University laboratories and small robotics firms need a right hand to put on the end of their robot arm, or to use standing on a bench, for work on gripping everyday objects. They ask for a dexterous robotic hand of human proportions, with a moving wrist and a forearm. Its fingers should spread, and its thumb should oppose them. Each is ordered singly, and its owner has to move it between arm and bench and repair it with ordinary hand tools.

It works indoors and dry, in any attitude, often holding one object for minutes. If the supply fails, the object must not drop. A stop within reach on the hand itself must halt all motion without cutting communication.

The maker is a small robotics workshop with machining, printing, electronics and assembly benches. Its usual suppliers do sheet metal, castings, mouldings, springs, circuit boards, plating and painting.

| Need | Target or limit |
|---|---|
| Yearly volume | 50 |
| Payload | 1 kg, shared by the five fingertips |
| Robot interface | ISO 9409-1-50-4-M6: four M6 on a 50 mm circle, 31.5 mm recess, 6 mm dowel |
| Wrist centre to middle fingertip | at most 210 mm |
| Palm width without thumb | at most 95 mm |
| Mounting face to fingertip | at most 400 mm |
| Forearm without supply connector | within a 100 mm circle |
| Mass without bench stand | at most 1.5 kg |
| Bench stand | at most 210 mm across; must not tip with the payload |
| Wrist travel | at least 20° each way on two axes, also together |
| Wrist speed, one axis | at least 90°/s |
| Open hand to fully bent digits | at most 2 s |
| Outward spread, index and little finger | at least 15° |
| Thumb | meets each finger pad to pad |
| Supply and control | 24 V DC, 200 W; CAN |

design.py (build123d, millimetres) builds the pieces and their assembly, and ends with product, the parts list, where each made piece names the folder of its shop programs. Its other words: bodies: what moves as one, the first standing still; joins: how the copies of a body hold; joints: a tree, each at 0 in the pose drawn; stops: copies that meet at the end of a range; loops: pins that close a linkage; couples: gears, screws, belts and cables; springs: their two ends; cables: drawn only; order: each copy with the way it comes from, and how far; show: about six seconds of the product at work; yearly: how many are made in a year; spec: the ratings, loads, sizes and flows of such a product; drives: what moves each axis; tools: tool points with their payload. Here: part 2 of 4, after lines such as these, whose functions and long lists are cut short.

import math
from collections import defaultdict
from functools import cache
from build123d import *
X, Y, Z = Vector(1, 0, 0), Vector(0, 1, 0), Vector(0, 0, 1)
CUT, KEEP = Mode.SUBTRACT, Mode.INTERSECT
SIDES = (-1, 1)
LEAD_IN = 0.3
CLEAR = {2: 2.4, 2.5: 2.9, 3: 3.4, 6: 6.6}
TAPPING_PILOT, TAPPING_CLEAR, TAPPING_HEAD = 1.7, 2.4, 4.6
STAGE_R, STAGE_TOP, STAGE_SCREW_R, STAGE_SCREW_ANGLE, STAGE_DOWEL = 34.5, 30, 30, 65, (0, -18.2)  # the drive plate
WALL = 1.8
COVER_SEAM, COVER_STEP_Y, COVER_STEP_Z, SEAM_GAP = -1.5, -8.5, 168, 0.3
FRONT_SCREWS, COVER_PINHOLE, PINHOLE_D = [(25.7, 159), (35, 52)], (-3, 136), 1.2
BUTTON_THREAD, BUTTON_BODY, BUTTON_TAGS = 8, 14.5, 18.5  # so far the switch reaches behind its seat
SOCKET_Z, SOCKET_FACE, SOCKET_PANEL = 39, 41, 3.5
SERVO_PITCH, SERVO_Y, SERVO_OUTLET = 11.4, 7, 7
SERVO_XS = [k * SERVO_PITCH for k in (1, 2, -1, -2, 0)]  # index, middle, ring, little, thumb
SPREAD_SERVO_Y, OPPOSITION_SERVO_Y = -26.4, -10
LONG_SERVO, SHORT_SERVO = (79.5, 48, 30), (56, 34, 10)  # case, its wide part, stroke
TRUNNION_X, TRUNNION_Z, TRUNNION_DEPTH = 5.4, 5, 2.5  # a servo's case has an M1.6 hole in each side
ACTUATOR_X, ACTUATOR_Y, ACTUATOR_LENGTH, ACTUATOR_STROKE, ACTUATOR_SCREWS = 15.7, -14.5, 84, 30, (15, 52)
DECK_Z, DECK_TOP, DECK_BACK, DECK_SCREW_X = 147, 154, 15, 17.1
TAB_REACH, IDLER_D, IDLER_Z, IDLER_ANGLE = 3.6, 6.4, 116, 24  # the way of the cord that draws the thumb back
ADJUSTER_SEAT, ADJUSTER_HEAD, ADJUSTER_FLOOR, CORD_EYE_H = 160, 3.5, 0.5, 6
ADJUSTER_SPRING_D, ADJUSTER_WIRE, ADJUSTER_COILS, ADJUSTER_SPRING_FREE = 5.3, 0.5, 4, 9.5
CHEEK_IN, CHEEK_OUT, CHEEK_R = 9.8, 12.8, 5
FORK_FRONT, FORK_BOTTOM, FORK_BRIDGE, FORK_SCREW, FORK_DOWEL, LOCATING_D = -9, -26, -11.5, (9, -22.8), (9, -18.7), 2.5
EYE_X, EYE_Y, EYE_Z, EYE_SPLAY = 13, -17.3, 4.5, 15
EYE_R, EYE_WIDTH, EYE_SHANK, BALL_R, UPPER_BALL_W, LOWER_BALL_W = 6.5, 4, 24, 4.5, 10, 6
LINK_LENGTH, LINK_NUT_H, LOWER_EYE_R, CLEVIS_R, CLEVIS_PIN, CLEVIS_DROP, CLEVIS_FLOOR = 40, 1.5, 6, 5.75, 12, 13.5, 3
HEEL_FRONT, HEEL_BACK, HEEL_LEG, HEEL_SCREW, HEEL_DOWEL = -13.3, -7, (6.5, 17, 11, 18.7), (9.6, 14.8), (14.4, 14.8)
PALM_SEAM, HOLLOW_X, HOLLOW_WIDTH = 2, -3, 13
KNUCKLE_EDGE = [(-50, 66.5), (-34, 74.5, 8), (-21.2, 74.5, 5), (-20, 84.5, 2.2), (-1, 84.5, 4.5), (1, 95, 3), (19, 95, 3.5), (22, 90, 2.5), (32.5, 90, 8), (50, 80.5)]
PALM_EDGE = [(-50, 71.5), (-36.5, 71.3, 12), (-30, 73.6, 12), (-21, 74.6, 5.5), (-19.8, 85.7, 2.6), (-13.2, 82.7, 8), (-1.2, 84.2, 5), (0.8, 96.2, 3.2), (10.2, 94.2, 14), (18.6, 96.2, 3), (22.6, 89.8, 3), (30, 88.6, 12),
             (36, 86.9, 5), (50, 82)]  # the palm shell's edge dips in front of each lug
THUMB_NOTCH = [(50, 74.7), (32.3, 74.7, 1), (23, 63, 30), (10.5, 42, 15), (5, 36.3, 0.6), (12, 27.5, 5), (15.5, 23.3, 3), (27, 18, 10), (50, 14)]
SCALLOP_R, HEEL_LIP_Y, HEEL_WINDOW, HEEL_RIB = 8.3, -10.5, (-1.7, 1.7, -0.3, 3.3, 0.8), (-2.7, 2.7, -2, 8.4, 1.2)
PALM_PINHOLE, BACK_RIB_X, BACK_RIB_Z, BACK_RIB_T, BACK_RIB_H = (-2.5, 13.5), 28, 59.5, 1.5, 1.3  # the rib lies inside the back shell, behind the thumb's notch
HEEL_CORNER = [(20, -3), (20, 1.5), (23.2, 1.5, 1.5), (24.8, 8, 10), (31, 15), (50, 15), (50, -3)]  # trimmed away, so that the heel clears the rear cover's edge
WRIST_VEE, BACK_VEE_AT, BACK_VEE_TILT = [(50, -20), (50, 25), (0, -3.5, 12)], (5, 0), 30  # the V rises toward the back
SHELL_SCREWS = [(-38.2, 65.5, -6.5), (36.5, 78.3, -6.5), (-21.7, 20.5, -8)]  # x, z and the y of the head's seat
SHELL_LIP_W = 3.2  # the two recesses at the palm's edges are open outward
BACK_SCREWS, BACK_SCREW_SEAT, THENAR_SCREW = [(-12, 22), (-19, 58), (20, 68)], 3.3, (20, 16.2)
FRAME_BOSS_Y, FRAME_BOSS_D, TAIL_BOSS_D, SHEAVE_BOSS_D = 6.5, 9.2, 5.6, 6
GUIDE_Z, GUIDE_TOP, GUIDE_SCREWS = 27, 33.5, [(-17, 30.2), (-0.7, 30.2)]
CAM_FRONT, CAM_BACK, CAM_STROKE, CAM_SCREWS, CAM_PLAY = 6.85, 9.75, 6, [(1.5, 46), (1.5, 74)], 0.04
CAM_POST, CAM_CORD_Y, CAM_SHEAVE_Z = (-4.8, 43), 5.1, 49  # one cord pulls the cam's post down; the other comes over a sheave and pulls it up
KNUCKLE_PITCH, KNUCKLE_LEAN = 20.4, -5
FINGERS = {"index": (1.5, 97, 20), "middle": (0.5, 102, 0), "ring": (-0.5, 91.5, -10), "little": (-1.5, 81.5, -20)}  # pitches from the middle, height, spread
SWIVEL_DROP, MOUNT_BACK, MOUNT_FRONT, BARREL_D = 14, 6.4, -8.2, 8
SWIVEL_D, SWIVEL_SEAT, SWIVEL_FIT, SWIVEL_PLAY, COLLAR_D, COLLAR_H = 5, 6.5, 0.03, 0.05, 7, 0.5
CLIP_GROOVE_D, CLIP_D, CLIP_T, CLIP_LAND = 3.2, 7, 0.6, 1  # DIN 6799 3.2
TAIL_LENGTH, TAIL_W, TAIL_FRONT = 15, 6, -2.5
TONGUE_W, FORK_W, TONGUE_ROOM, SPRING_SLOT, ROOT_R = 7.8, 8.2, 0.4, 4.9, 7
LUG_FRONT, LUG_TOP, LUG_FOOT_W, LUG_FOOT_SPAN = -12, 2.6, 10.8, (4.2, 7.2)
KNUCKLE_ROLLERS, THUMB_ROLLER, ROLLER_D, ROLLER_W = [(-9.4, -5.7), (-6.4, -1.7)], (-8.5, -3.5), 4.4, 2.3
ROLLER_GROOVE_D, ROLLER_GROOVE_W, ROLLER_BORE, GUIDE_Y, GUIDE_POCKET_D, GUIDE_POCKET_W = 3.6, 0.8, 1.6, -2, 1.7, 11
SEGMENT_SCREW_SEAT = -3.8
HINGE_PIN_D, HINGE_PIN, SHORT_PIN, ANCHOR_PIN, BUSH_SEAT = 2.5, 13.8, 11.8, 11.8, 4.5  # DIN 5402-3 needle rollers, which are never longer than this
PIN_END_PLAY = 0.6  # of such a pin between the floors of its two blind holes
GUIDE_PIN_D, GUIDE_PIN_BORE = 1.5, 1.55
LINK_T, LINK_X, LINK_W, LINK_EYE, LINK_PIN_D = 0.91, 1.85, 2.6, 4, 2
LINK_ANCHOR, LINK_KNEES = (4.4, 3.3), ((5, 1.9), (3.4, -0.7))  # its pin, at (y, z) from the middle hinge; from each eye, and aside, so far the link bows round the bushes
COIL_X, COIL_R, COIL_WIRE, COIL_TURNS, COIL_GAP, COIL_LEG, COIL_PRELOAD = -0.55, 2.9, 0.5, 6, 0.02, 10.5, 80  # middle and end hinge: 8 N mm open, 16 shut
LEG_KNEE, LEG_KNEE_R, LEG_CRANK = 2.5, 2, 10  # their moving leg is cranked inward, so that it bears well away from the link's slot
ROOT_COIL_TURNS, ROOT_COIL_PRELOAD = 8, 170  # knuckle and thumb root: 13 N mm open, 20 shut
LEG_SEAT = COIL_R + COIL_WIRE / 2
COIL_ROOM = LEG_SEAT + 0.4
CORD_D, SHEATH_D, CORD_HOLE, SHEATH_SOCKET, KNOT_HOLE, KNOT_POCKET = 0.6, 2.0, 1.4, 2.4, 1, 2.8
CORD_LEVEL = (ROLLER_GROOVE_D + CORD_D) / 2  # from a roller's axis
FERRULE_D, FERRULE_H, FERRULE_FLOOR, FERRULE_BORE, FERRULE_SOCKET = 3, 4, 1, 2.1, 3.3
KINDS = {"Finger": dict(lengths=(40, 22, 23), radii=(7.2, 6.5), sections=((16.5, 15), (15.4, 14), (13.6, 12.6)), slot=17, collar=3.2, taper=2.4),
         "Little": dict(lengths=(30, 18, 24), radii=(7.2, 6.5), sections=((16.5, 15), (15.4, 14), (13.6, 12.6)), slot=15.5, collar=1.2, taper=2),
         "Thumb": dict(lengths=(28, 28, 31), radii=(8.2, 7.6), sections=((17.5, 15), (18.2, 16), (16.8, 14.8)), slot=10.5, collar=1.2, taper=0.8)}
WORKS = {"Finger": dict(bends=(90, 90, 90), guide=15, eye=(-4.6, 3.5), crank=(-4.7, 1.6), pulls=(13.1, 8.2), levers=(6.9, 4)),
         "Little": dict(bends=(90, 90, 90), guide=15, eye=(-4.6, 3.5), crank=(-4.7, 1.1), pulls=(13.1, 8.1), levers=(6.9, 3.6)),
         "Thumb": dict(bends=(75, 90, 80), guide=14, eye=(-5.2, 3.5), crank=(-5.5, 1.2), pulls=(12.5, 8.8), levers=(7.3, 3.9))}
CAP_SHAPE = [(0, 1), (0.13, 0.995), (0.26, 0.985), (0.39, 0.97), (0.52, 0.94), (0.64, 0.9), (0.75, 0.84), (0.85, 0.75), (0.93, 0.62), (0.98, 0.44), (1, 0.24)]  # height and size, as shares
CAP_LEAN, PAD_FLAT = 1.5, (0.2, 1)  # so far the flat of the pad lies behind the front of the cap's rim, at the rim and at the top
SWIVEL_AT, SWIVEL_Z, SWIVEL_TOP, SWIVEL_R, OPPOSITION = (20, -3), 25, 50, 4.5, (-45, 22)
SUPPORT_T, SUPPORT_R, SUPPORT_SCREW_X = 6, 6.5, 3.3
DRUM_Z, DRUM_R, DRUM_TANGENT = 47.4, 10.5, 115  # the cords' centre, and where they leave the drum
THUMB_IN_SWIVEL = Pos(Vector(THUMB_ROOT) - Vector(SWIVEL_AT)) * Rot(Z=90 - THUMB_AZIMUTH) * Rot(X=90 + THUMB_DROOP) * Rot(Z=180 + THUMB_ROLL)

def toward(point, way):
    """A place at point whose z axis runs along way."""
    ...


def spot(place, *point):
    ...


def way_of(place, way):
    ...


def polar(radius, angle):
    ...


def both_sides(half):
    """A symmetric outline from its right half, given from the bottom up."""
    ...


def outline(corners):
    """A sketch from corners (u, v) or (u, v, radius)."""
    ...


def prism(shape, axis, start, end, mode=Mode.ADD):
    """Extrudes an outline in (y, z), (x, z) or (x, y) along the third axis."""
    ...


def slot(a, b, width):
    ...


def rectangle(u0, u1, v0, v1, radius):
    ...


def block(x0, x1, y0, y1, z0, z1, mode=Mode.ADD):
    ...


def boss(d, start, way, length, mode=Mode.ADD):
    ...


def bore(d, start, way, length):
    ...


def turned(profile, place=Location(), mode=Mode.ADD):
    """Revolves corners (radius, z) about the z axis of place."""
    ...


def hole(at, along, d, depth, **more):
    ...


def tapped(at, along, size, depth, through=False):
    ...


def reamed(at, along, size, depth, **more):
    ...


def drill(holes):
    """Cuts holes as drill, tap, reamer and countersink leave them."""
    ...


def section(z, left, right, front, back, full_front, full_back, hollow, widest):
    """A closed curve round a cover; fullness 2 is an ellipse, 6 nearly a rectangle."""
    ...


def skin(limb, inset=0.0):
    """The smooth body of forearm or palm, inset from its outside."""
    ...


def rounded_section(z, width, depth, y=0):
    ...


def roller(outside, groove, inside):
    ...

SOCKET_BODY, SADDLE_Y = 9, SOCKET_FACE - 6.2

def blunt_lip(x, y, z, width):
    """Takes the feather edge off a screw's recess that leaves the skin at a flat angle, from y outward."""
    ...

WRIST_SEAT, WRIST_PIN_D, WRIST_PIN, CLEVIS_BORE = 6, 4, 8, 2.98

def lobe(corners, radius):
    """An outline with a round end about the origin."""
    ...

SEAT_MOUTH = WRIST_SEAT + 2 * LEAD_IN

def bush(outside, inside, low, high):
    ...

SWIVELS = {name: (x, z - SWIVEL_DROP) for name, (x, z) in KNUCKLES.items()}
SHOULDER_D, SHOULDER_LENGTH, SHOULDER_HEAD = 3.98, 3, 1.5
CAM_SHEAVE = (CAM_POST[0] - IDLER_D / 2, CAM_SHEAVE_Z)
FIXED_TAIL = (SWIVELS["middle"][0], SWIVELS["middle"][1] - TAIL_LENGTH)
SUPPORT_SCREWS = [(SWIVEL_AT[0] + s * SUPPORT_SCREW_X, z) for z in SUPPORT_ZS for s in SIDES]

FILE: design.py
FRAME_OUTLINE = [polar(CHEEK_R, -38), (14, 9, 6), (26.5, 17, 4), (26.5, 74, 4), (35.4, 80.5, 4.8), (35.4, 89.8, 4.8), (15, 89.8, 2.5), (15, 94.8, 2.4), (5.4, 94.8, 4.8), (5.4, 84.3, 2.5), (-15, 84.3, 4.8),
                 (-15, 74.3, 2.5), (-35.4, 74.3, 4.8), (-35.4, 65, 4.8), (-24, 56, 6), (-21, 29, 6), (-18.5, 24, 4), (-18.5, 12, 4), (-14, 9, 6), polar(CHEEK_R, 218)]
FRAME_DEPTH = CHEEK_OUT - FRAME_BOSS_Y
FRAME_FRONT_HOLES = [reamed((0, CHEEK_IN, 0), Y, WRIST_SEAT, CHEEK_OUT - CHEEK_IN, countersink=SEAT_MOUTH),
                     reamed((FIXED_TAIL[0], FRAME_BOSS_Y, FIXED_TAIL[1]), Y, HINGE_PIN_D + 0.03, FRAME_DEPTH, countersink=3),
                     tapped((CAM_SHEAVE[0], FRAME_BOSS_Y, CAM_SHEAVE[1]), Y, 3, FRAME_DEPTH, through=True),
                     *[reamed((s * HEEL_DOWEL[0], CHEEK_IN, HEEL_DOWEL[1]), Y, LOCATING_D + 0.03, 3, countersink=3) for s in SIDES],
                     *[reamed((x, FRAME_BOSS_Y, z), Y, SWIVEL_SEAT, FRAME_DEPTH, countersink=SWIVEL_SEAT + 2 * LEAD_IN) for x, z in SWIVELS.values()],
                     *[tapped((x, CHEEK_IN, z), Y, 3, 3, through=True) for x, z in CAM_SCREWS],
                     *[tapped((x, CHEEK_IN, z), Y, 2.5, 3, through=True) for x, z in BACK_SCREWS],
                     *[hole((s * HEEL_SCREW[0], CHEEK_IN, HEEL_SCREW[1]), Y, CLEAR[3], 3.5) for s in SIDES],
                     *[hole((x, CHEEK_IN, z), Y, CLEAR[2.5], 3.5) for x, z in SUPPORT_SCREWS],
                     *[hole((x, CHEEK_IN, z), Y, TAPPING_CLEAR, 3.5) for x, z in (*GUIDE_SCREWS, THENAR_SCREW)]]
FRAME_BOSSES = [*[(p, FRAME_BOSS_D) for p in SWIVELS.values()], (FIXED_TAIL, TAIL_BOSS_D), (CAM_SHEAVE, SHEAVE_BOSS_D)]


def make_palm_frame():
    """The hand's backbone: rear half of the yaw fork, and the bosses on which the fingers spread. The middle finger's tail is pinned to it."""
    with BuildPart() as frame:
        prism(lobe(FRAME_OUTLINE, CHEEK_R), "y", CHEEK_IN, CHEEK_OUT)
        for (x, z), d in FRAME_BOSSES:
            boss(d, (x, FRAME_BOSS_Y, z), Y, CHEEK_IN - FRAME_BOSS_Y)
        drill(FRAME_FRONT_HOLES)
    return frame.part


SWIVEL_BUSH = (SWIVEL_SEAT + 0.03, SWIVEL_D, FRAME_BOSS_Y, CHEEK_OUT)


def make_swivel_bush():
    """Pressed into a boss of the frame; a finger's swivel pin turns in it."""
    return bush(*SWIVEL_BUSH)


def tail_pin(name, share):
    """Where a finger's tail pin lies on the cam at that share of the full spread."""
    x, z = SWIVELS[name]
    across, down = polar(TAIL_LENGTH, -90 - FINGERS[name][2] * share)
    return x + across, z + down + CAM_STROKE * share


CAM_OUTLINE = [(-8, 39.8, 2.4), (6, 39.8, 2), (6, 57, 4), (12.5, 62.5, 4), (34.3, 62.5, 2), (34.3, 69.5, 3), (27.6, 78, 2), (21.5, 78, 2), (15.5, 69.5, 3), (6, 69.5, 2), (6, 84.5, 3), (-3, 84.5, 3),
               (-3, 72.4, 2), (-12, 72.4, 3), (-21, 62.4, 4), (-28, 62.4, 3), (-34.3, 54, 3), (-34.3, 48.8, 2.4), (-27, 48.8, 3), (-14, 58.4, 4), (-3, 58.4, 2), (-3, 45.4, 1.7), (-8, 45.4, 2.4)]
CAM_OVERRUN, POST_D = 0.5, 3  # a tail's slot runs on past the ends of the stroke, which the guide slots stop


def tail_slot(name):
    shut, spread = (Vector(tail_pin(name, share)) for share in (0, 1))
    over = (spread - shut).normalized() * CAM_OVERRUN
    return slot(tuple(shut - over)[:2], tuple(spread + over)[:2], HINGE_PIN_D + CAM_PLAY)


TAIL_SLOTS = [tail_slot(name) for name, (_, _, spread) in FINGERS.items() if spread]
GUIDE_SLOTS = [slot((x, z), (x, z + CAM_STROKE), SHOULDER_D + CAM_PLAY) for x, z in CAM_SCREWS]
CAM_HOLES = [reamed((CAM_POST[0], CAM_FRONT, CAM_POST[1]), Y, POST_D, CAM_BACK - CAM_FRONT, countersink=POST_D + 0.4)]


def make_spread_cam():
    """Drawn down, its slanted slots swing the tails of index, ring and little finger inward; drawn up, they swing them back."""
    with BuildPart() as cam:
        prism(CAM_OUTLINE, "y", CAM_FRONT, CAM_BACK)
        for opening in TAIL_SLOTS + GUIDE_SLOTS:
            prism(opening, "y", CAM_FRONT, CAM_BACK, CUT)
        drill(CAM_HOLES)
    return cam.part


POST_SHANK_R, POST_SHANK, POST_R, POST_NECK_R, POST_NECK, POST_TOP = (POST_D + 0.03) / 2, 2.7, 2, 1, (0.7, 2.7), 3.4
POST_OUTSIDE = [(POST_SHANK_R - LEAD_IN, -POST_SHANK), (POST_SHANK_R, LEAD_IN - POST_SHANK), (POST_SHANK_R, 0), (POST_R, 0)]


def make_cord_post():
    """Pressed into the cam; both of the spread's cords are spliced round its neck."""
    with BuildPart() as post:
        turned([(0, -POST_SHANK), *POST_OUTSIDE, (POST_R, POST_TOP - 0.2), (POST_R - 0.2, POST_TOP), (0, POST_TOP)])
        turned(rectangle(POST_NECK_R, 2 * POST_R, *POST_NECK, 0.05), mode=CUT)
    return post.part


GUIDE_OUTLINE = [(-19.5, CHEEK_IN), (-19.5, 0, 2), (-10, -10.8, 3), (3.4, -10.8, 3), (3.4, 0, 3), (1.8, 4, 3), (1.8, CHEEK_IN)]
GUIDE_WINDOW, GUIDE_FLOOR, CLOSING_LEAN = rectangle(-8.5, 1.8, -9.2, 0.2, 2.5), GUIDE_Z + FERRULE_H, 6
GUIDE_FERRULES = {"spread": Pos(CAM_POST[0], CAM_CORD_Y, GUIDE_FLOOR),
                  "closing": Pos(CAM_SHEAVE[0], CAM_CORD_Y, CAM_SHEAVE_Z) * Rot(Y=-CLOSING_LEAN) * Pos(-IDLER_D / 2, 0, GUIDE_FLOOR - CAM_SHEAVE_Z + 0.4)}  # aims its cord at the sheave's rim


def cord_socket(floor, depth):
    """A ferrule's socket under the place floor, and the cord's way on from it."""
    bore(FERRULE_SOCKET, floor.position, way_of(floor, -Z), depth)
    bore(CORD_HOLE + 0.2, floor.position, way_of(floor, Z), 7)


def make_sheath_guide():
    """Gathers six sheaths, and stops the two of the spread."""
    with BuildPart() as guide:
        prism(GUIDE_OUTLINE, "z", GUIDE_Z, GUIDE_TOP)
        prism(GUIDE_WINDOW, "z", GUIDE_Z, GUIDE_TOP, CUT)
        for floor in GUIDE_FERRULES.values():
            cord_socket(floor, FERRULE_H + 1)
        for sx, sz in GUIDE_SCREWS:
            bore(TAPPING_PILOT, (sx, CHEEK_IN, sz), -Y, 7.5)
    return guide.part


SUPPORT_FOOT = CHEEK_IN - SWIVEL_AT[1]
SUPPORT_OUTLINE = [(-SUPPORT_R, 0), (SUPPORT_R, 0), (SUPPORT_R, SUPPORT_FOOT), (-SUPPORT_R, SUPPORT_FOOT)]
SUPPORT_SEAT_D, SUPPORT_SEAT_H = 9.02, 4  # a sliding fit for a 684 bearing, held by retaining compound
SUPPORT_SEAT, SUPPORT_PASSAGE = hole((0, 0, 0), -Z, SUPPORT_SEAT_D, SUPPORT_SEAT_H, flat=True, countersink=9.6), hole((0, 0, 0), -Z, 7.5, SUPPORT_T + 0.5)
SUPPORT_HOLES = [tapped((s * SUPPORT_SCREW_X, SUPPORT_FOOT, -SUPPORT_T / 2), -Y, 2.5, 6) for s in SIDES]


def make_thumb_support():
    with BuildPart() as support:
        prism(lobe(SUPPORT_OUTLINE, SUPPORT_R), "z", -SUPPORT_T, 0)
        drill([SUPPORT_SEAT, SUPPORT_PASSAGE, *SUPPORT_HOLES])
    return support.part


# The upper support is drawn as it is milled, seat upward; its ear stops the two sheaths beside the drum, and their PTFE linings run on through it
UPPER_SUPPORT = Pos(0, 0, SWIVEL_TOP) * Rot(Y=180)
EAR_IN, EAR_HALF, EAR_H, EAR_REACH, EAR_FACE, EAR_SOCKET = 12, 8.5, 5.2, 13, 2.3, 3
EAR_MOUTHS = {s: Rot(Z=s * (180 - DRUM_TANGENT)) * Pos(DRUM_R, -s * EAR_REACH, SWIVEL_TOP - DRUM_Z) * Rot(X=-s * 90) for s in SIDES}  # z runs along the cord, toward the drum
EAR_FRONT, EAR_BACK = ([tuple(spot(EAR_MOUTHS[s], k * EAR_FACE, 0, 0))[:2] for k in (-s, s)] for s in SIDES)
EAR_OUTLINE = [(EAR_IN, -EAR_HALF), *EAR_FRONT, *EAR_BACK, (EAR_IN, EAR_HALF)]
UPPER_OUTLINE = [(-SUPPORT_R, 0), (0, -SUPPORT_R), *EAR_OUTLINE, (SUPPORT_R, EAR_HALF, 3.3), (SUPPORT_R, SUPPORT_FOOT), (-SUPPORT_R, SUPPORT_FOOT)]
EAR_HOLES = [hole(mouth.position, way_of(mouth, Z), d, depth) for mouth in EAR_MOUTHS.values() for d, depth in ((SHEATH_SOCKET, EAR_SOCKET), (CORD_HOLE, 6))]


def make_upper_support():
    with BuildPart() as support:
        prism(lobe(UPPER_OUTLINE, SUPPORT_R), "z", -SUPPORT_T, 0)
        prism(EAR_OUTLINE, "z", 0, EAR_H)
        drill([SUPPORT_SEAT, SUPPORT_PASSAGE, *SUPPORT_HOLES, *EAR_HOLES])
    return support.part


FERRULE_PROFILE = [(CORD_HOLE / 2, 0), (FERRULE_D / 2 - 0.2, 0), (FERRULE_D / 2, -0.2), (FERRULE_D / 2, -FERRULE_H), (FERRULE_BORE / 2, -FERRULE_H), (FERRULE_BORE / 2, -FERRULE_FLOOR),
                   (CORD_HOLE / 2, 0.2 - FERRULE_FLOOR)]


def make_ferrule():
    """Spreads a sheath's thrust over the nylon that it ends in; the sheath's PTFE lining runs on through its floor."""
    with BuildPart() as ferrule:
        turned(FERRULE_PROFILE)
    return ferrule.part


SHELL_JOINT = -3  # where the screw posts of the two shells meet
SHELL_POST_D, SHELL_POST_PLAY = 5, 0.2  # the back shell's posts
CLIP_ROOM = [(0, 0), (CLIP_D / 2 + 0.4, 0), (CLIP_D / 2 + 0.4, 1), (2.3, 2), (0, 2)]  # behind each swivel pin


def shell_posts(front):
    with BuildPart() as posts:
        for x, z, _ in SHELL_SCREWS:
            boss(6.4 if front else SHELL_POST_D, (x, SHELL_JOINT, z), -Y if front else Y, 25)
        if front:
            boss(5, (THENAR_SCREW[0], CHEEK_IN, THENAR_SCREW[1]), -Y, 30)
        else:
            for x, z in BACK_SCREWS:
                boss(8, (x, CHEEK_OUT, z), Y, 6)
        add(skin("palm", WALL / 2 + (0 if front else SHELL_POST_PLAY)), mode=KEEP)
    return posts.part


def post_sockets():
    """Room in the palm shell for the back shell's posts; it leaves half of the wall standing."""
    with BuildPart() as sockets:
        for x, z, _ in SHELL_SCREWS:
            boss(SHELL_POST_D + 2 * SHELL_POST_PLAY, (x, SHELL_JOINT, z), Y, 10)
        add(skin("palm", WALL / 2), mode=KEEP)
    return sockets.part


def trim_shell(edge):
    """The stepped knuckle edge, and the V that lets the hand pitch and yaw together over the rear cover's rim."""
    prism([*edge, (50, 110), (-50, 110)], "y", -30, 30, CUT)
    prism(both_sides(WRIST_VEE), "y", HEEL_LIP_Y, 30, CUT)


def heel_rib():
    with BuildPart() as rib:
        prism(rectangle(*HEEL_RIB), "y", -30, HEEL_FRONT - 1.5)
        add(skin("palm", -0.7), mode=KEEP)
    return rib.part


def make_palm_shell():
    with BuildPart() as shell:
        add(skin("palm"))
        add(skin("palm", WALL), mode=CUT)
        block(-60, 60, -30, PALM_SEAM - SEAM_GAP / 2, -2, 110, KEEP)
        trim_shell(PALM_EDGE)
        add(shell_posts(True))
        add(heel_rib())
        bore(TAPPING_PILOT, (THENAR_SCREW[0], CHEEK_IN, THENAR_SCREW[1]), -Y, 7.5)
        prism(THUMB_NOTCH, "y", -30, 30, CUT)
        for s in SIDES:
            prism(slot((s * EYE_X, -20), (s * EYE_X, EYE_Z), 2 * SCALLOP_R), "y", -30, 0, CUT)
            prism([(s * x, *rest) for x, *rest in HEEL_CORNER], "y", -30, 0, CUT)
        prism(rectangle(*HEEL_WINDOW), "y", -30, 0, CUT)
        bore(PINHOLE_D, (PALM_PINHOLE[0], 0, PALM_PINHOLE[1]), -Y, 30)
        for x, z, seat in SHELL_SCREWS:
            bore(TAPPING_CLEAR, (x, SHELL_JOINT, z), -Y, 20)
            bore(TAPPING_HEAD, (x, seat, z), -Y, 20)
        for x, z, seat in SHELL_SCREWS[:2]:
            blunt_lip(x, seat, z, SHELL_LIP_W)
        add(post_sockets(), mode=CUT)
    return shell.part


def knuckle_roof():
    """Closes the back shell behind the palm frame's upper edge."""
    with BuildPart() as roof:
        prism([*[(x, z + 1, *r) for x, z, *r in KNUCKLE_EDGE], *[(x - math.copysign(1.4, x - 10), z - 1.5) for x, z, *_ in KNUCKLE_EDGE[::-1]]], "y", CHEEK_OUT + 0.4, 20)
        add(skin("palm", WALL / 2), mode=KEEP)
    return roof.part


def back_rib():
    with BuildPart() as rib:
        block(BACK_RIB_X, 50, PALM_SEAM + 1, 30, BACK_RIB_Z, BACK_RIB_Z + BACK_RIB_T)
        add(skin("palm", WALL / 2), mode=KEEP)
        add(skin("palm", WALL + BACK_RIB_H), mode=CUT)
    return rib.part


def make_back_shell():
    with BuildPart() as shell:
        add(skin("palm"))
        add(skin("palm", WALL), mode=CUT)
        block(-60, 60, PALM_SEAM + SEAM_GAP / 2, 30, -10, 110, KEEP)
        add(shell_posts(False))
        add(knuckle_roof())
        add(back_rib())
        trim_shell(KNUCKLE_EDGE)
        extrude(Pos(0, *BACK_VEE_AT) * Rot(X=BACK_VEE_TILT) * (Plane.XZ * outline(both_sides(WRIST_VEE))), amount=30, both=True, mode=CUT)
        for x, z, _ in SHELL_SCREWS:
            bore(TAPPING_PILOT, (x, SHELL_JOINT, z), Y, 7.5)
        for x, z in BACK_SCREWS:
            turned([(0, 0), (CLEAR[2.5] / 2, 0), (CLEAR[2.5] / 2, BACK_SCREW_SEAT - 1.35), (2.9, BACK_SCREW_SEAT + 0.1), (2.9, 6), (0, 6)], toward((x, CHEEK_OUT, z), Y), CUT)
        for x, z in SWIVELS.values():
            turned(CLIP_ROOM, toward((x, CHEEK_OUT, z), Y), CUT)
    return shell.part


# ---------------------------------------------------------------- digits

def across(d, y, z, width, mode=Mode.ADD):
    boss(d, (-width / 2, y, z), X, width, mode)


def bush_seat(place=Location()):
    return reamed(spot(place, -TONGUE_W / 2, 0, 0), way_of(place, X), BUSH_SEAT, TONGUE_W, countersink=BUSH_SEAT + 0.4)


def cross_pin(y, z, place=Location()):
    return hole(spot(place, -TONGUE_W / 2, y, z), way_of(place, X), GUIDE_PIN_BORE, TONGUE_W + 0.5, countersink=1.9)


def link_bore(y, z, place=Location()):
    return reamed(spot(place, -TONGUE_W / 2, y, z), way_of(place, X), LINK_PIN_D + 0.03, TONGUE_W, countersink=2.4)


def root_holes(rollers, place):
    return [bush_seat(place), *[cross_pin(*p, place) for p in rollers]]


LINK_SLOT = (LINK_X - LINK_T / 2 - 0.15, SPRING_SLOT / 2)  # beside the spring


def coil_length(turns):
    return turns * (COIL_WIRE + COIL_GAP)


def leg_offset(crank):
    return (COIL_LEG - LEG_KNEE) * math.tan(math.radians(crank))


STANDING_LEG, MOVING_LEG = (COIL_X + s * coil_length(COIL_TURNS) / 2 for s in SIDES)
MOVING_TIP = MOVING_LEG - leg_offset(LEG_CRANK)
ROOT_LEG = coil_length(ROOT_COIL_TURNS) / 2


def root_tongue(lug):
    """The standing tongue of a knuckle or of the thumb's root, with the arched lug of its rollers; its flat top is the stop at full stretch."""
    with BuildPart() as head:
        prism(lug, "x", -TONGUE_W / 2, TONGUE_W / 2)
        prism(both_sides([(TONGUE_W / 2, -15), (TONGUE_W / 2, LUG_TOP, 2.8)]), "y", -15, 0, KEEP)
        across(2 * ROOT_R - 0.4, 0, 0, TONGUE_W)
        prism([(0.4 - ROOT_R, -12, 7), (MOUNT_BACK, -12), (MOUNT_BACK, ROOT_R, 1), (2, ROOT_R), (0.4 - ROOT_R, 0)], "x", -TONGUE_W / 2, TONGUE_W / 2)
    return head.part


def lug_foot(kind):
    """The lug's flared foot: the first segment's cheeks land on it at full bend."""
    with BuildPart() as foot:
        prism(both_sides([(TONGUE_W / 2 - 0.6, -9.5), (LUG_FOOT_W / 2, -8.1, 1.5), (LUG_FOOT_W / 2, -6)]), "z", *LUG_FOOT_SPAN)
        extrude(rounded_section(0, *KINDS[kind]["sections"][0]), amount=12, mode=CUT)
    return Rot(X=WORKS[kind]["bends"][0]) * foot.part


def root_pocket(rollers):
    """Room in that tongue for the spring, its legs and the rollers."""
    floor = min(z for _, z in rollers) - ROLLER_D / 2 - 0.4
    with BuildPart() as pocket:
        prism([(-COIL_ROOM, -COIL_ROOM, 3.4), (LEG_SEAT, -COIL_ROOM), (LEG_SEAT, 0), (COIL_ROOM, 0), (COIL_ROOM, 9), (-13, 9), (-13, LUG_TOP - 0.4), (-COIL_ROOM, LUG_TOP - 0.4)], "x", -SPRING_SLOT / 2, SPRING_SLOT / 2)
        across(2 * LEG_SEAT + 0.6, 0, 0, SPRING_SLOT)
        block(-SPRING_SLOT / 2, 1 - ROOT_LEG, LEG_SEAT - 1.5, LEG_SEAT, -COIL_LEG - 0.3, 0)
        prism([(-14, floor), (-3, floor, 3), (-3, LUG_TOP + 1), (-14, LUG_TOP + 1)], "x", -ROLLER_W / 2 - 0.2, ROLLER_W / 2 + 0.2)
    return pocket.part


LEAN = Rot(X=KNUCKLE_LEAN)
KNUCKLE_LUG = [(0, -9), (-7.5, -9), (LUG_FRONT, -6.6, 2.5), (LUG_FRONT, -1.5, 5), (-8, LUG_TOP + 0.5), (0, LUG_TOP + 0.5)]
COLLAR_FACE = FRAME_BOSS_Y - SWIVEL_PLAY
MOUNT_FACE = COLLAR_FACE - COLLAR_H
MOUNT_CORD, SHEATH_FLOOR = Pos(0, -6, -SWIVEL_DROP) * Rot(X=10), 0.8  # the cord's line crosses the swivel's axis, and aims at the first roller's rim
MOUNT_HOLES = [*root_holes(KNUCKLE_ROLLERS, LEAN), reamed((0, MOUNT_FACE, -SWIVEL_DROP), -Y, SWIVEL_D, MOUNT_FACE - MOUNT_FRONT, countersink=SWIVEL_D + 2 * LEAD_IN),
               reamed((0, MOUNT_FACE, -SWIVEL_DROP - TAIL_LENGTH), -Y, HINGE_PIN_D + 0.03, MOUNT_FACE - TAIL_FRONT, countersink=3)]

def make_knuckle_mount():
    """Swivels on the palm frame to spread its finger. The cord runs between the lug's two rollers."""
    with BuildPart() as mount:
        prism([(-TONGUE_W / 2, MOUNT_FRONT, 1), (TONGUE_W / 2, MOUNT_FRONT, 1), (TONGUE_W / 2, MOUNT_FACE), (-TONGUE_W / 2, MOUNT_FACE)], "z", -SWIVEL_DROP, -4)
        boss(BARREL_D, (0, MOUNT_FRONT, -SWIVEL_DROP), Y, MOUNT_FACE - MOUNT_FRONT)
        add(LEAN * root_tongue(KNUCKLE_LUG))
        add(LEAN * lug_foot("Finger"))
        prism(slot((0, -SWIVEL_DROP - TAIL_LENGTH), (0, -SWIVEL_DROP), TAIL_W), "y", TAIL_FRONT, MOUNT_FACE)
        add(LEAN * root_pocket(KNUCKLE_ROLLERS), mode=CUT)
        bore(SHEATH_SOCKET, MOUNT_CORD.position, way_of(MOUNT_CORD, -Z), BARREL_D)
        bore(CORD_HOLE + 0.2, MOUNT_CORD.position, way_of(MOUNT_CORD, Z), 8)
        drill(MOUNT_HOLES)
    return mount.part


PIN_IN_MOUNT = Plane((0, 0, -SWIVEL_DROP), X, Y).location
PIN_CORD, PIN_R = PIN_IN_MOUNT.inverse() * MOUNT_CORD, (SWIVEL_D - SWIVEL_FIT) / 2
CLIP_GROOVE = (CHEEK_OUT - SWIVEL_PLAY, CHEEK_OUT + SWIVEL_PLAY + CLIP_T)
PIN_END = CLIP_GROOVE[1] + CLIP_LAND
PIN_SHANK = [(PIN_R - LEAD_IN, MOUNT_FRONT), (PIN_R, MOUNT_FRONT + LEAD_IN), (PIN_R, MOUNT_FACE), (COLLAR_D / 2, MOUNT_FACE)]
PIN_JOURNAL = [(PIN_R - LEAD_IN, PIN_END), (PIN_R, PIN_END - LEAD_IN), (PIN_R, COLLAR_FACE), (COLLAR_D / 2, COLLAR_FACE)]
PIN_HOLES = [hole(spot(PIN_CORD, 0, 0, -3), way_of(PIN_CORD, Z), d, depth) for d, depth in ((FERRULE_BORE, 3 + SHEATH_FLOOR), (CORD_HOLE, 6))]


def make_swivel_pin():
    """Glued through the whole depth of a mount, so that a grip presses the nylon with only 5 MPa. The flexor's sheath ends in its cross hole, and a clip keeps it in its bush."""
    with BuildPart() as pin:
        turned([(0, MOUNT_FRONT), *PIN_SHANK, *PIN_JOURNAL[::-1], (0, PIN_END)])
        turned([(r, z) for r, ends in ((CLIP_GROOVE_D / 2, CLIP_GROOVE), (SWIVEL_D, CLIP_GROOVE[::-1])) for z in ends], mode=CUT)
        drill(PIN_HOLES)
    return pin.part


THUMB_LUG = [(0, -12), (-3.5, -12), (-3.5, -8.4, 1), (THUMB_ROLLER[0] - 2.6, -5.8, 2.2), (THUMB_ROLLER[0] - 2.6, -1.8, 2.5), (-5, 1.5), (0, 1.5)]
THUMB_CORD_ANGLE = 62
THUMB_FERRULE = Pos(0, *THUMB_ROLLER) * Rot(X=THUMB_CORD_ANGLE) * Pos(0, -CORD_LEVEL, -9)  # aims the cord at the roller's rim
THUMB_PIN_D, THUMB_PIN, THUMB_PIN_SEAT, THUMB_PIN_DEPTH = 4, 11.8, 3.97, 6  # a sorted needle roller: a light press fit in the 684 bearing, which keeps its play
SWIVEL_HOLES = [*root_holes([THUMB_ROLLER], THUMB_IN_SWIVEL), reamed((0, 0, SWIVEL_TOP), -Z, THUMB_PIN_SEAT, THUMB_PIN_DEPTH, countersink=4.4), reamed((0, 0, SWIVEL_Z), Z, THUMB_PIN_SEAT, THUMB_PIN_DEPTH, countersink=4.4)]
DRUM = Rot(Z=sum(OPPOSITION) / 2)  # lies evenly between its two cords in the middle of the travel
DRUM_FLAT, DRUM_ANCHOR, DRUM_KNOT = 6.4, 76, (7.5, 60)


def drum():
    """A grooved disc for both cords, each knotted in a pocket."""
    r, rim = DRUM_R - CORD_D / 2, DRUM_R + 0.8
    with BuildPart() as disc:
        turned([(0, DRUM_Z - 1.9), (rim, DRUM_Z - 1.9), (rim, DRUM_Z - 0.7), (r, DRUM_Z - 0.4), (r, DRUM_Z + 0.4), (rim, DRUM_Z + 0.7), (rim, DRUM_Z + 1.9), (0, DRUM_Z + 1.9)])
        block(DRUM_FLAT, 15, -15, 15, 0, SWIVEL_TOP, CUT)
        for s in SIDES:
            mouth, knot = Vector(*polar(DRUM_R + 0.3, s * (DRUM_ANCHOR + 1)), DRUM_Z), Vector(*polar(DRUM_KNOT[0], s * DRUM_KNOT[1]), DRUM_Z)
            bore(CORD_HOLE, mouth, knot - mouth, (knot - mouth).length)
            bore(KNOT_POCKET, knot - 3 * Z, Z, 6)
    return disc.part


def make_thumb_swivel():
    """Turns the thumb into opposition: a barrel with the cords' drum, and an arm to the root hinge."""
    with BuildPart() as swivel:
        turned([(0, SWIVEL_Z), (2.8, SWIVEL_Z), (2.8, SWIVEL_Z + 0.4), (SWIVEL_R, SWIVEL_Z + 0.4), (SWIVEL_R, SWIVEL_TOP - 0.4), (2.8, SWIVEL_TOP - 0.4), (2.8, SWIVEL_TOP), (0, SWIVEL_TOP)])
        elbow = spot(THUMB_IN_SWIVEL, 0, 1.5, -9.5)
        arm = elbow - Vector(0, 0, 39.5)
        boss(9.8, (0, 0, 39.5), arm, arm.length)
        with Locations(elbow, (0, 0, 39.5)):
            Sphere(5.1)
        add(DRUM * drum())
        add(THUMB_IN_SWIVEL * root_tongue(THUMB_LUG))
        for s in SIDES:
            bore(2 * ROOT_R + 2, spot(THUMB_IN_SWIVEL, s * (TONGUE_W / 2 + 0.05), 0, 0), way_of(THUMB_IN_SWIVEL, s * X), 6)
        add(THUMB_IN_SWIVEL * lug_foot("Thumb"))
        add(THUMB_IN_SWIVEL * root_pocket([THUMB_ROLLER]), mode=CUT)
        cord_socket(THUMB_IN_SWIVEL * THUMB_FERRULE, 14)
        drill(SWIVEL_HOLES)
    return swivel.part


def cheek_sections(length, radius, width, depth, taper):
    """Beyond its hinge a segment's cheeks draw in, which leaves a notch at each side of the joint."""
    return rounded_section(length + 2.5, width, depth), rounded_section(length + radius + 1, width - taper, depth)


def fork_end(length, radius, depth, crank):
    """Shapes a segment's upper end: cheeks round in front, with a flat behind that stops the next segment, and room for that one's crank."""
    with BuildSketch() as waste:
        with Locations((0, length)):
            Rectangle(40, 20, align=(Align.CENTER, Align.MIN))
            Circle(radius - 0.3, mode=CUT)
        add(outline([(1.5, length - 1), (depth / 2 + 0.5, length - 1), (depth / 2 + 0.5, length + radius, 3), (1.5, length + radius)]), mode=CUT)
    prism(waste.sketch, "x", -15, 15, CUT)
    block(-FORK_W / 2, FORK_W / 2, -15, 15, length - radius, length + 15, CUT)
    across(2 * math.hypot(*crank) + LINK_EYE + 0.7, 0, length, FORK_W, CUT)


def tongue_end(radius, crank, left):
    """A segment's lower end: a round tongue with its crank, slotted for spring and link; round the crank pin the slot begins at x = left."""
    r = radius - TONGUE_ROOM
    across(2 * r, 0, 0, TONGUE_W)
    block(-TONGUE_W / 2, TONGUE_W / 2, -r, r, 0, radius + 0.5)
    across(LINK_EYE, *crank, TONGUE_W)
    prism([(-12, -12), (COIL_ROOM, -12), (COIL_ROOM, COIL_ROOM), (-COIL_ROOM, COIL_ROOM, 3.4), (-COIL_ROOM, -2), (-12, -2)], "x", -SPRING_SLOT / 2, SPRING_SLOT / 2, CUT)
    block(left, SPRING_SLOT / 2, -12, 0, -3, crank[1] + LINK_EYE / 2 + 0.4, CUT)
    block(-0.8, SPRING_SLOT / 2, -12, -1.8, 0, radius, CUT)


def link_ends(kind):
    """The pins of a digit's link, seen from the middle hinge."""
    y, z = WORKS[kind]["crank"]
    return LINK_ANCHOR, (y, KINDS[kind]["lengths"][1] + z)


def link_way(kind):
    """Room for the link in the middle segment."""
    with BuildPart() as way:
        prism(slot(*link_ends(kind), 7), "x", *LINK_SLOT)
        block(-5, 5, -12, KINDS[kind]["sections"][1][1] / 2 - 1.2, -5, 60, KEEP)
    return way.part


def link_outline(kind):
    span, ((s0, e0), (s1, e1)) = math.dist(*link_ends(kind)), LINK_KNEES
    path = [(0, 0), (s0, e0), (span - s1, e1), (span, 0)]
    with BuildSketch() as sketch:
        with Locations(path[0], path[-1]):
            Circle(LINK_EYE / 2)
        for a, b in zip(path, path[1:]):
            add(slot(a, b, LINK_W))
    return sketch.sketch


def link_holes(kind):
    return [reamed((x, 0, LINK_T), -Z, LINK_PIN_D + 0.03, LINK_T) for x in (0, math.dist(*link_ends(kind)))]


def link(kind):
    with BuildPart() as bar:
        prism(link_outline(kind), "z", 0, LINK_T)
        drill(link_holes(kind))
    return bar.part


def lug_room(kind):
    """How far the root's lug reaches into the first segment, as that bends over it."""
    return min(0.6 - LUG_FRONT, KINDS[kind]["slot"])


def segment_screw(kind):
    size = KINDS[kind]
    return size["sections"][1][1] / 2 - 2.8, (max(lug_room(kind), COIL_LEG) + size["lengths"][0] - COIL_LEG) / 2


def curl_stop(floor, section):
    """A step at the front of the fork's floor, on which the middle segment's tongue lands at full bend."""
    with BuildPart() as stop:
        extrude(rounded_section(floor, *section), amount=TONGUE_ROOM)
        block(-FORK_W / 2, FORK_W / 2, -15, -4.5, floor, floor + 1, KEEP)
    return stop.part


@cache
def first_segment(kind):
    size, guide = KINDS[kind], WORKS[kind]["guide"]
    length, radius, (root, top, _), reach = size["lengths"][0], size["radii"][0], size["sections"], lug_room(kind)
    (anchor_y, anchor_z), floor = LINK_ANCHOR, length - radius
    with BuildPart() as segment:
        loft([rounded_section(-8, *root), rounded_section(7, *root), rounded_section(floor, *top), *cheek_sections(length, radius, *top, size["taper"])], ruled=True)
        across(LINK_EYE, anchor_y, length + anchor_z, ANCHOR_PIN + 2.8)
        prism(both_sides([(5.4, -8), (root[0] / 2 + 0.5, -1.5), (15, -1.5), (15, 60)]), "y", -15, 15, KEEP)
        with BuildSketch() as waste:
            Rectangle(30, 10, align=(Align.CENTER, Align.MAX))
            Circle(ROOT_R + 0.4, mode=CUT)
        prism(waste.sketch, "x", -15, 15, CUT)
        fork_end(length, radius, top[1], WORKS[kind]["eye"])
        add(curl_stop(floor, top))
        prism([(-12, -9), (12, -9), (12, ROOT_R), (LEG_SEAT, ROOT_R), (LEG_SEAT, reach), (-12, reach)], "x", -FORK_W / 2, FORK_W / 2, CUT)
        if size["slot"] > reach:
            prism([(-12, reach), (-2.5, reach), (-2.5, size["slot"], 1), (-12, size["slot"])], "x", -FORK_W / 2, FORK_W / 2, CUT)
        across(4, GUIDE_Y, guide, FORK_W)
        block(-SPRING_SLOT / 2, STANDING_LEG + 1, LEG_SEAT - 2, LEG_SEAT, length - COIL_LEG - 0.3, length, CUT)
        prism([(-12, reach), (0.9, reach), (0.9, length), (-5.2, length), (-5.2, floor - 1), (-4.4, guide + 2.6), (-12, guide + 2.6)], "x", -ROLLER_W / 2 - 0.2, ROLLER_W / 2 + 0.2, CUT)
        across(GUIDE_POCKET_D, GUIDE_Y, guide, GUIDE_POCKET_W, CUT)
    return segment.part


def hinge_pins(kind):
    return (HINGE_PIN, HINGE_PIN, HINGE_PIN) if kind == "Thumb" else (HINGE_PIN, SHORT_PIN, SHORT_PIN)


def half_holes(kind, side):
    """Blind and flat-bottomed, so that the two halves shut in both hinge pins and the link's anchor pin."""
    length, (anchor_y, anchor_z), (root, middle, _) = KINDS[kind]["lengths"][0], LINK_ANCHOR, hinge_pins(kind)
    return [hole((side * FORK_W / 2, y, z), side * X, d + 0.05, (pin + PIN_END_PLAY - FORK_W) / 2, flat=True, countersink=d + 0.4)
            for y, z, d, pin in ((0, 0, HINGE_PIN_D, root), (0, length, HINGE_PIN_D, middle), (anchor_y, length + anchor_z, LINK_PIN_D, ANCHOR_PIN))]


def first_half(kind, side):
    """The first segment is split down its middle, and closes last over the rest of the digit."""
    with BuildPart() as half:
        add(first_segment(kind))
        prism([(0, -6.4), (side * 0.6, -12), (side * 20, -12), (side * 20, 12), (side * 0.6, 12), (0, 6.4)], "z", -20, 70, KEEP)
        drill(half_holes(kind, side))
        if side < 0:
            bore(TAPPING_CLEAR, (0, *segment_screw(kind)), -X, 12)
            bore(TAPPING_HEAD, (SEGMENT_SCREW_SEAT, *segment_screw(kind)), -X, 12)
        else:
            bore(TAPPING_PILOT, (0, *segment_screw(kind)), X, 6.2)
    return half.part


def tongue_holes(crank):
    return [bush_seat(), link_bore(*crank)]


def middle_holes(kind):
    size = KINDS[kind]
    width = size["sections"][2][0] + 0.3
    return [*tongue_holes(WORKS[kind]["eye"]), reamed((-width / 2, 0, size["lengths"][1]), X, HINGE_PIN_D + 0.03, width, countersink=2.9)]


def middle_segment(kind):
    size, works, anchor = KINDS[kind], WORKS[kind], LINK_ANCHOR
    length, (low, high), (_, root, top) = size["lengths"][1], size["radii"], size["sections"]
    with BuildPart() as segment:
        loft([rounded_section(low, root[0] - 0.8, root[1] - 0.4), rounded_section(length, *top), *cheek_sections(length, high, *top, size["taper"])], ruled=True)
        fork_end(length, high, top[1], works["crank"])
        tongue_end(low, works["eye"], -0.8)
        block(-SPRING_SLOT / 2, SPRING_SLOT / 2, -2, LEG_SEAT, 0, length, CUT)
        block(-SPRING_SLOT / 2, SPRING_SLOT / 2, 0, 12, -12, anchor[1] + LINK_EYE / 2 + 0.4, CUT)
        with BuildSketch() as anchor_way:
            add(outline([(1.9, -12), (12, -12), (12, anchor[1] + 1.4), (1.9, anchor[1] + 1.4)]))
            Circle(math.hypot(*anchor) - LINK_PIN_D / 2 - 0.3, mode=CUT)
        prism(anchor_way.sketch, "x", -FORK_W / 2, FORK_W / 2, CUT)
        add(link_way(kind), mode=CUT)
        block(*LINK_SLOT, 0, 12, 0, low + 2.5, CUT)
        drill(middle_holes(kind))
    return segment.part


def cap_seat(kind):
    size = KINDS[kind]
    return size["radii"][1] + size["collar"] + (0.8 if kind == "Finger" else 0)


def tip_spigot(kind, play=0.0):
    size = KINDS[kind]
    width, depth = size["sections"][2]
    with BuildPart() as spigot:
        loft([rounded_section(cap_seat(kind), width - 4 + play, depth - 3.2 + play), rounded_section(size["lengths"][2] - 4 + play / 2, 0.42 * width + play, 0.42 * depth + play, -0.4)])
    return spigot.part


def tip_core(kind):
    size = KINDS[kind]
    radius, (width, depth) = size["radii"][1], size["sections"][2]
    with BuildPart() as core:
        extrude(rounded_section(radius, width - 0.2, depth), amount=size["collar"])
        extrude(rounded_section(radius, width - 1.8, depth - 1.6), amount=cap_seat(kind) - radius)
        add(tip_spigot(kind))
        tongue_end(radius, WORKS[kind]["crank"], -SPRING_SLOT / 2)
        block(MOVING_TIP - 0.8, MOVING_LEG + 0.4, LEG_SEAT - 1.5, LEG_SEAT, 0, COIL_LEG + 0.3, CUT)
        drill(tongue_holes(WORKS[kind]["crank"]))
    return core.part


def cap_section(kind):
    """Width and depth of the cap at its rim."""
    return [size + (0.4 if kind == "Thumb" else -0.2) for size in KINDS[kind]["sections"][2]]


def cap_body(kind):
    (width, depth), seat, top = cap_section(kind), cap_seat(kind), KINDS[kind]["lengths"][2]
    rows = [(seat + (top - seat) * h, width / 2 * k, depth / 2 * k, CAP_LEAN * (1 - k)) for h, k in CAP_SHAPE]
    return Solid.make_loft([section(z, -a, a, -b - lean, b - lean, 2.7, 2.7, 0, -lean) for z, a, b, lean in rows])


def tip_cap(kind):
    (low, high), seat, top = (flat - cap_section(kind)[1] / 2 for flat in PAD_FLAT), cap_seat(kind), KINDS[kind]["lengths"][2]
    with BuildPart() as cap:
        add(cap_body(kind))
        prism([(-12, seat), (low, seat), (high, top), (-12, top)], "x", -10, 10, CUT)
        add(tip_spigot(kind, 0.1), mode=CUT)
    return cap.part


def make_finger_left_half(): return first_half("Finger", -1)
def make_finger_right_half(): return first_half("Finger", 1)
def make_finger_middle_segment(): return middle_segment("Finger")
def make_finger_tip_core(): return tip_core("Finger")
def make_finger_tip_cap(): return tip_cap("Finger")
def make_finger_second_link(): return link("Finger")
def make_little_left_half(): return first_half("Little", -1)
def make_little_right_half(): return first_half("Little", 1)
def make_little_middle_segment(): return middle_segment("Little")
def make_little_tip_core(): return tip_core("Little")
def make_little_tip_cap(): return tip_cap("Little")
def make_little_second_link(): return link("Little")
def make_thumb_left_half(): return first_half("Thumb", -1)
def make_thumb_right_half(): return first_half("Thumb", 1)
def make_thumb_middle_segment(): return middle_segment("Thumb")
def make_thumb_tip_core(): return tip_core("Thumb")
def make_thumb_tip_cap(): return tip_cap("Thumb")
def make_thumb_second_link(): return link("Thumb")


BUSH_D, BUSH_HALF = BUSH_SEAT + 0.04, TONGUE_W / 2 + 0.1
JOINT_BUSH = (BUSH_D, HINGE_PIN_D + 0.03, -BUSH_HALF, BUSH_HALF)


def make_joint_bush():
    """Pressed through a tongue and shut in by the fork: the hinge's bearing, and the arbor of its spring."""
    return bush(*JOINT_BUSH)


def make_cord_roller():
    """Turns on a hardened pin. Its bore is filled with PTFE grease, like those of the sheaves and bushes."""
    return roller(ROLLER_D, ROLLER_GROOVE_D, ROLLER_BORE)


def coil(turns, crank=0):
    """Close coils about z, drawn as a ring; the legs leave its two ends at +x, toward -y and +y, and the second may be cranked."""
    radius, wire, half = COIL_R, COIL_WIRE, coil_length(turns) / 2
    with BuildPart() as spring:
        turned(rectangle(radius - wire / 2, radius + wire / 2, -half - wire / 2, half + wire / 2, 0.22 * wire))
        boss(0.98 * wire, (radius, 0, -half), -Y, COIL_LEG)
        if crank:
            with BuildLine() as leg:
                FilletPolyline((radius, 0, half), (radius, LEG_KNEE, half), (radius, COIL_LEG, half - leg_offset(crank)), radius=LEG_KNEE_R)
            with BuildSketch(Plane((radius, 0, half), z_dir=Y)):
                Circle(0.98 * wire / 2)
            sweep(path=leg.line)
        else:
            boss(0.98 * wire, (radius, 0, half), Y, COIL_LEG)
    return spring.part


def make_joint_spring(): return coil(COIL_TURNS, LEG_CRANK)
def make_knuckle_spring(): return coil(ROOT_COIL_TURNS)
def make_adjuster_spring(): return ring(ADJUSTER_SPRING_D, ADJUSTER_SPRING_D - 2 * ADJUSTER_WIRE, 0, ADJUSTER_SEAT - DECK_TOP)


# ---------------------------------------------------------------- bought parts

HEADS = {"ISO4762": {2.5: (4.5, 2.5), 3: (5.5, 3)}, "ISO7380": {2.5: (4.7, 1.4), 3: (5.7, 1.65), 6: (10.5, 3.3)}, "ISO7045": {1.6: (3.2, 1.3), 2: (4, 1.6), 3: (5.6, 2.4)},
         "TAPPING": {2.2: (4.2, 1.8)}, "ISO10642": {2.5: (5.6, 1.55), 3: (6.7, 1.85)}}


def key_socket(flats, top, depth):
    with BuildSketch(Plane.XY.offset(top)) as key:
        RegularPolygon(flats / 2, 6, major_radius=False)
    extrude(key.sketch, amount=-depth, mode=CUT)


def screw(standard, d, length):
    head, high = HEADS[standard][d]
    r, tip = d / 2, [(0, -length), (0.38 * d, -length), (d / 2, 0.12 * d - length)]
    crown = {"ISO4762": [(r, 0), (head / 2, 0), (head / 2, 0.9 * high), (0.45 * head, high), (0, high)], "ISO10642": [(r, -high), (head / 2, 0), (0, 0)],
             "ISO7380": [(r, 0), (head / 2, 0), (head / 2, 0.15 * high), (0.4 * head, 0.6 * high), (0.22 * head, high), (0, high)]}
    with BuildPart() as part:
        turned(tip + crown.get(standard, [(r, 0), (head / 2, 0), (head / 2, 0.45 * high), (0.42 * head, 0.8 * high), (0.29 * head, high), (0, high)]))
        if standard in crown:
            key_socket((0.8 if standard == "ISO4762" else 0.65) * d, 0 if standard == "ISO10642" else high, 0.55 * high)
        else:
            for a, b in ((0.27 * head, 0.06 * head), (0.06 * head, 0.27 * head)):
                block(-a, a, -b, b, 0.4 * high, high, CUT)
    return part.part


def shoulder_screw():
    with BuildPart() as part:
        turned([(0, -SHOULDER_LENGTH - 4), (1.5, -SHOULDER_LENGTH - 4), (1.5, -SHOULDER_LENGTH), (SHOULDER_D / 2, -SHOULDER_LENGTH), (SHOULDER_D / 2, 0), (3, 0), (3, SHOULDER_HEAD), (0, SHOULDER_HEAD)])
        key_socket(2, SHOULDER_HEAD, 1.4)
    return part.part


def dowel(d, length):
    with BuildPart() as pin:
        turned([(0, 0), (0.4 * d, 0), (d / 2, 0.1 * d), (d / 2, length - 0.1 * d), (0.4 * d, length), (0, length)])
    return pin.part


def ring(outside, inside, z0, z1):
    with BuildPart() as part:
        boss(outside, (0, 0, z0), Z, z1 - z0)
        if inside:
            bore(inside, (0, 0, z0), Z, z1 - z0)
    return part.part


def nut(d, flats, high):
    with BuildPart() as part:
        with BuildSketch():
            RegularPolygon(flats / 2, 6, major_radius=False)
            Circle(d / 2, mode=CUT)
        extrude(amount=high)
    return part.part


def e_clip():
    with BuildPart() as clip:
        with BuildSketch():
            Circle(CLIP_D / 2)
            Circle(CLIP_GROOVE_D / 2, mode=CUT)
            Rectangle(CLIP_D, 0.84 * CLIP_GROOVE_D, align=(Align.MIN, Align.CENTER), mode=CUT)
        extrude(amount=CLIP_T)
    return clip.part


def servo_case(length, wide, stroke):
    with BuildPart() as case:
        prism(rectangle(-TRUNNION_X, TRUNNION_X, -5.4, 7.8, 1.5), "z", 0, wide)
        prism(rectangle(-4.2, 4.2, -5.4, 5.4, 1.2), "z", wide, length)
        for k in range(5):
            for s in SIDES:
                block(s * 5, s * 6, -6, 8, 13 + 2.4 * k, 14.2 + 2.4 * k, CUT)
        bore(5.1, (0, 0, length), -Z, stroke + 4)
        bore(3, (0, 0, 0), Z, 6)
        for s in SIDES:
            bore(1.6, (s * TRUNNION_X, 0, TRUNNION_Z), -s * X, TRUNNION_DEPTH)
    return case.part


def push_rod(d, length, tapped_depth):
    with BuildPart() as rod:
        boss(d, (0, 0, 0), -Z, length)
        bore(3, (0, 0, 0), -Z, tapped_depth)
    return rod.part


def actuator_case():
    with BuildPart() as case:
        prism([(-9, -9, 8.9), (9, -9, 8.9), (9, 10, 1.5), (-9, 10, 1.5)], "z", 0, 60)
        turned([(0, 60), (8, 60), (8, ACTUATOR_LENGTH - 1), (7, ACTUATOR_LENGTH), (0, ACTUATOR_LENGTH)])
        bore(8.1, (0, 0, ACTUATOR_LENGTH), -Z, ACTUATOR_STROKE + 12)
        for z in ACTUATOR_SCREWS:
            bore(3, (0, 10, z), -Y, 5)
    return case.part


def rod_end(male):
    """Eye about y at the origin, with the seam of its race; M3 shank toward -z, the female one with spanner flats."""
    r, shank = (LOWER_EYE_R, [(1.9, -7), (1.5, -7.5), (1.5, -EYE_SHANK)]) if male else (EYE_R, [(3.5, -8.5), (3.5, 3 - EYE_SHANK), (4.2, 2 - EYE_SHANK), (4.2, -EYE_SHANK)])
    with BuildPart() as end:
        turned([(0, -5), (1.9, -5), *shank, (0, -EYE_SHANK)])
        turned([(0, -EYE_WIDTH / 2), (r, -EYE_WIDTH / 2, 1), (r, EYE_WIDTH / 2, 1), (0, EYE_WIDTH / 2)], Rot(X=90))
        for s in SIDES:
            turned([(r - 1.3, EYE_WIDTH / 2 - 0.2), (r - 1, EYE_WIDTH / 2 - 0.2), (r - 1, 3), (r - 1.3, 3)], Rot(X=s * 90), CUT)
            block(s * 3, s * 5, -5, 5, -EYE_SHANK, -9.5, CUT)
        Sphere(BALL_R + 0.03, mode=CUT)
        if not male:
            bore(3, (0, 0, -EYE_SHANK), Z, 10)
    return end.part


def rod_ball(width):
    with BuildPart() as ball:
        Sphere(BALL_R)
        boss(4.6, (0, 0, -width / 2), Z, width)
        block(-5, 5, -5, 5, -width / 2, width / 2, KEEP)
        bore(3, (0, 0, -width / 2), Z, width)
    return ball.part


def stop_button():
    with BuildPart() as button:
        turned([(0, -BUTTON_BODY), (3.5, -BUTTON_BODY), (3.5, -BUTTON_THREAD), (4, -BUTTON_THREAD), (4, 0), (5.2, 0), (5.2, 1.4, 0.6), (0, 1.4)])
        for s in SIDES:
            block(s * 1.3, s * 1.7, -0.8, 0.8, -BUTTON_TAGS, -BUTTON_BODY)
    return button.part


def panel_socket():
    with BuildPart() as socket:
        turned([(0, -11), (SOCKET_BODY / 2, -11), (SOCKET_BODY / 2, -6), (8, -6), (8, -SOCKET_PANEL), (6, -SOCKET_PANEL), (6, 10), (0, 10)])
    return socket.part


def supply_plug():
    with BuildPart() as plug:
        turned([(6, 3.4), (7.3, 3.4), (7.3, 13), (6, 14), (6, 20), (4, 26), (0, 26), (0, 10), (6, 10)])
    return plug.part


# ---------------------------------------------------------------- where each copy sits, and how it gets there

AT, BODIES = defaultdict(list), defaultdict(list)
JOINS, JOINTS, STOPS, LOOPS, COUPLES, SPRINGS, DRIVES, CABLES, ORDER, FINGERTIPS = ([] for _ in range(10))
HERE = Location()


def put(piece, body, place=HERE):
    AT[piece].append(place)
    BODIES[body].append(f"{piece}-{len(AT[piece])}")
    return BODIES[body][-1]


def on(frame, point, way):
    return frame * toward(point, way)


def step(copies, way=None, frame=HERE, travel=25):
    copies = [copies] if isinstance(copies, str) else copies
    return {"put": copies} if way is None else {"put": copies, "from": way_of(frame, way), "travel": travel}


def step_along(copy, frame, *moves):
    """Straight moves, from the copy's place outward."""
    return {"put": [copy], "path": [way_of(frame, move) for move in moves]}


def screws(piece, body, points, way, frame=HERE):
    """Screws whose heads bear at points and look along way."""
    return step([put(piece, body, on(frame, p, way)) for p in points], way, frame, 20)


def group(name, *steps):
    ORDER.append({"group": name, "steps": list(steps)})
    return "@" + name


def join(how, copy, *others):
    JOINS.extend([copy, other, how] for other in others)
    return copy


def joint(name, kind, parent, child, at, axis, limits=None, **more):
    JOINTS.append({"name": name, "type": kind, "on": parent, "moves": child, "at": at, "axis": axis, **({"range": limits} if limits else {}), **more})


def pulled(follower, driver, ratio):
    COUPLES.append({"follows": follower, "drive": driver, "ratio": ratio, "cable": True})


def route(body, frame, *points):
    """Points of a cable, each (x, y, z) or ((x, y, z), direction)."""
    return [(body, spot(frame, *p[0]), way_of(frame, p[1])) if len(p) == 2 else (body, spot(frame, *p), None) for p in map(tuple, points)]


def round_sheave(body, place, angles):
    """A cord's way round a sheave on the z axis of place, clockwise."""
    return route(body, place, *[((*polar(IDLER_D / 2 + 0.05, a), 0), (*polar(1, a - 90), 0)) for a in angles])


def cable(d, finish, points):
    """Where no direction is given, the cable halves the angle between the runs before and after."""
    runs = [Vector(), *[(b[1] - a[1]).normalized() for a, b in zip(points, points[1:])], Vector()]
    CABLES.append({"d": d, "finish": finish, "through": [[body, at, (way or before + after).normalized()] for (body, at, way), before, after in zip(points, runs, runs[1:])]})


def servo(name, size, place, out, under_eye=0):
    """A linear servo on the drive plate, its rod so far out, with the eye that pulls its cord."""
    top = place * Pos(0, 0, (LONG_SERVO if size == "Long" else SHORT_SERVO)[0] + 0.5 + out)
    return dict(unit=[put(f"{size} servo", "forearm", place), put(f"{size} servo rod", f"{name} rod", top)], eye=put("Cord eye", f"{name} rod", top * Pos(0, 0, under_eye)), top=top)


def servo_step(name, way, *fittings):
    return step(group(f"{name} servo", step(SERVOS[name]["unit"]), *fittings, step(SERVOS[name]["eye"], Z)), way, travel=50)


def pressed(piece, body, places, into):
    return [join("press", put(piece, body, place), into) for place in places]


# Forearm
put("Base", "forearm")
flange, stage, spine, deck, carrier = (put(piece, "forearm") for piece in ("Foot flange", "Drive plate", "Spine", "Anchor deck", "Board carrier"))
DIGITS = [*FINGERS, "thumb"]
DRUM_PULL = math.radians(DRUM_R)  # mm of cord a degree
ROD_OUT = 26  # with the digits open; the rest of the stroke takes up a cord that has bedded in
SERVOS = {name: servo(name, "Long", Pos(x, SERVO_Y, STAGE_TOP), ROD_OUT) for name, x in zip(DIGITS, SERVO_XS)}
SERVOS["spread"] = servo("spread", "Short", Pos(0, SPREAD_SERVO_Y, STAGE_TOP) * Rot(Z=180), 8, LINK_T)
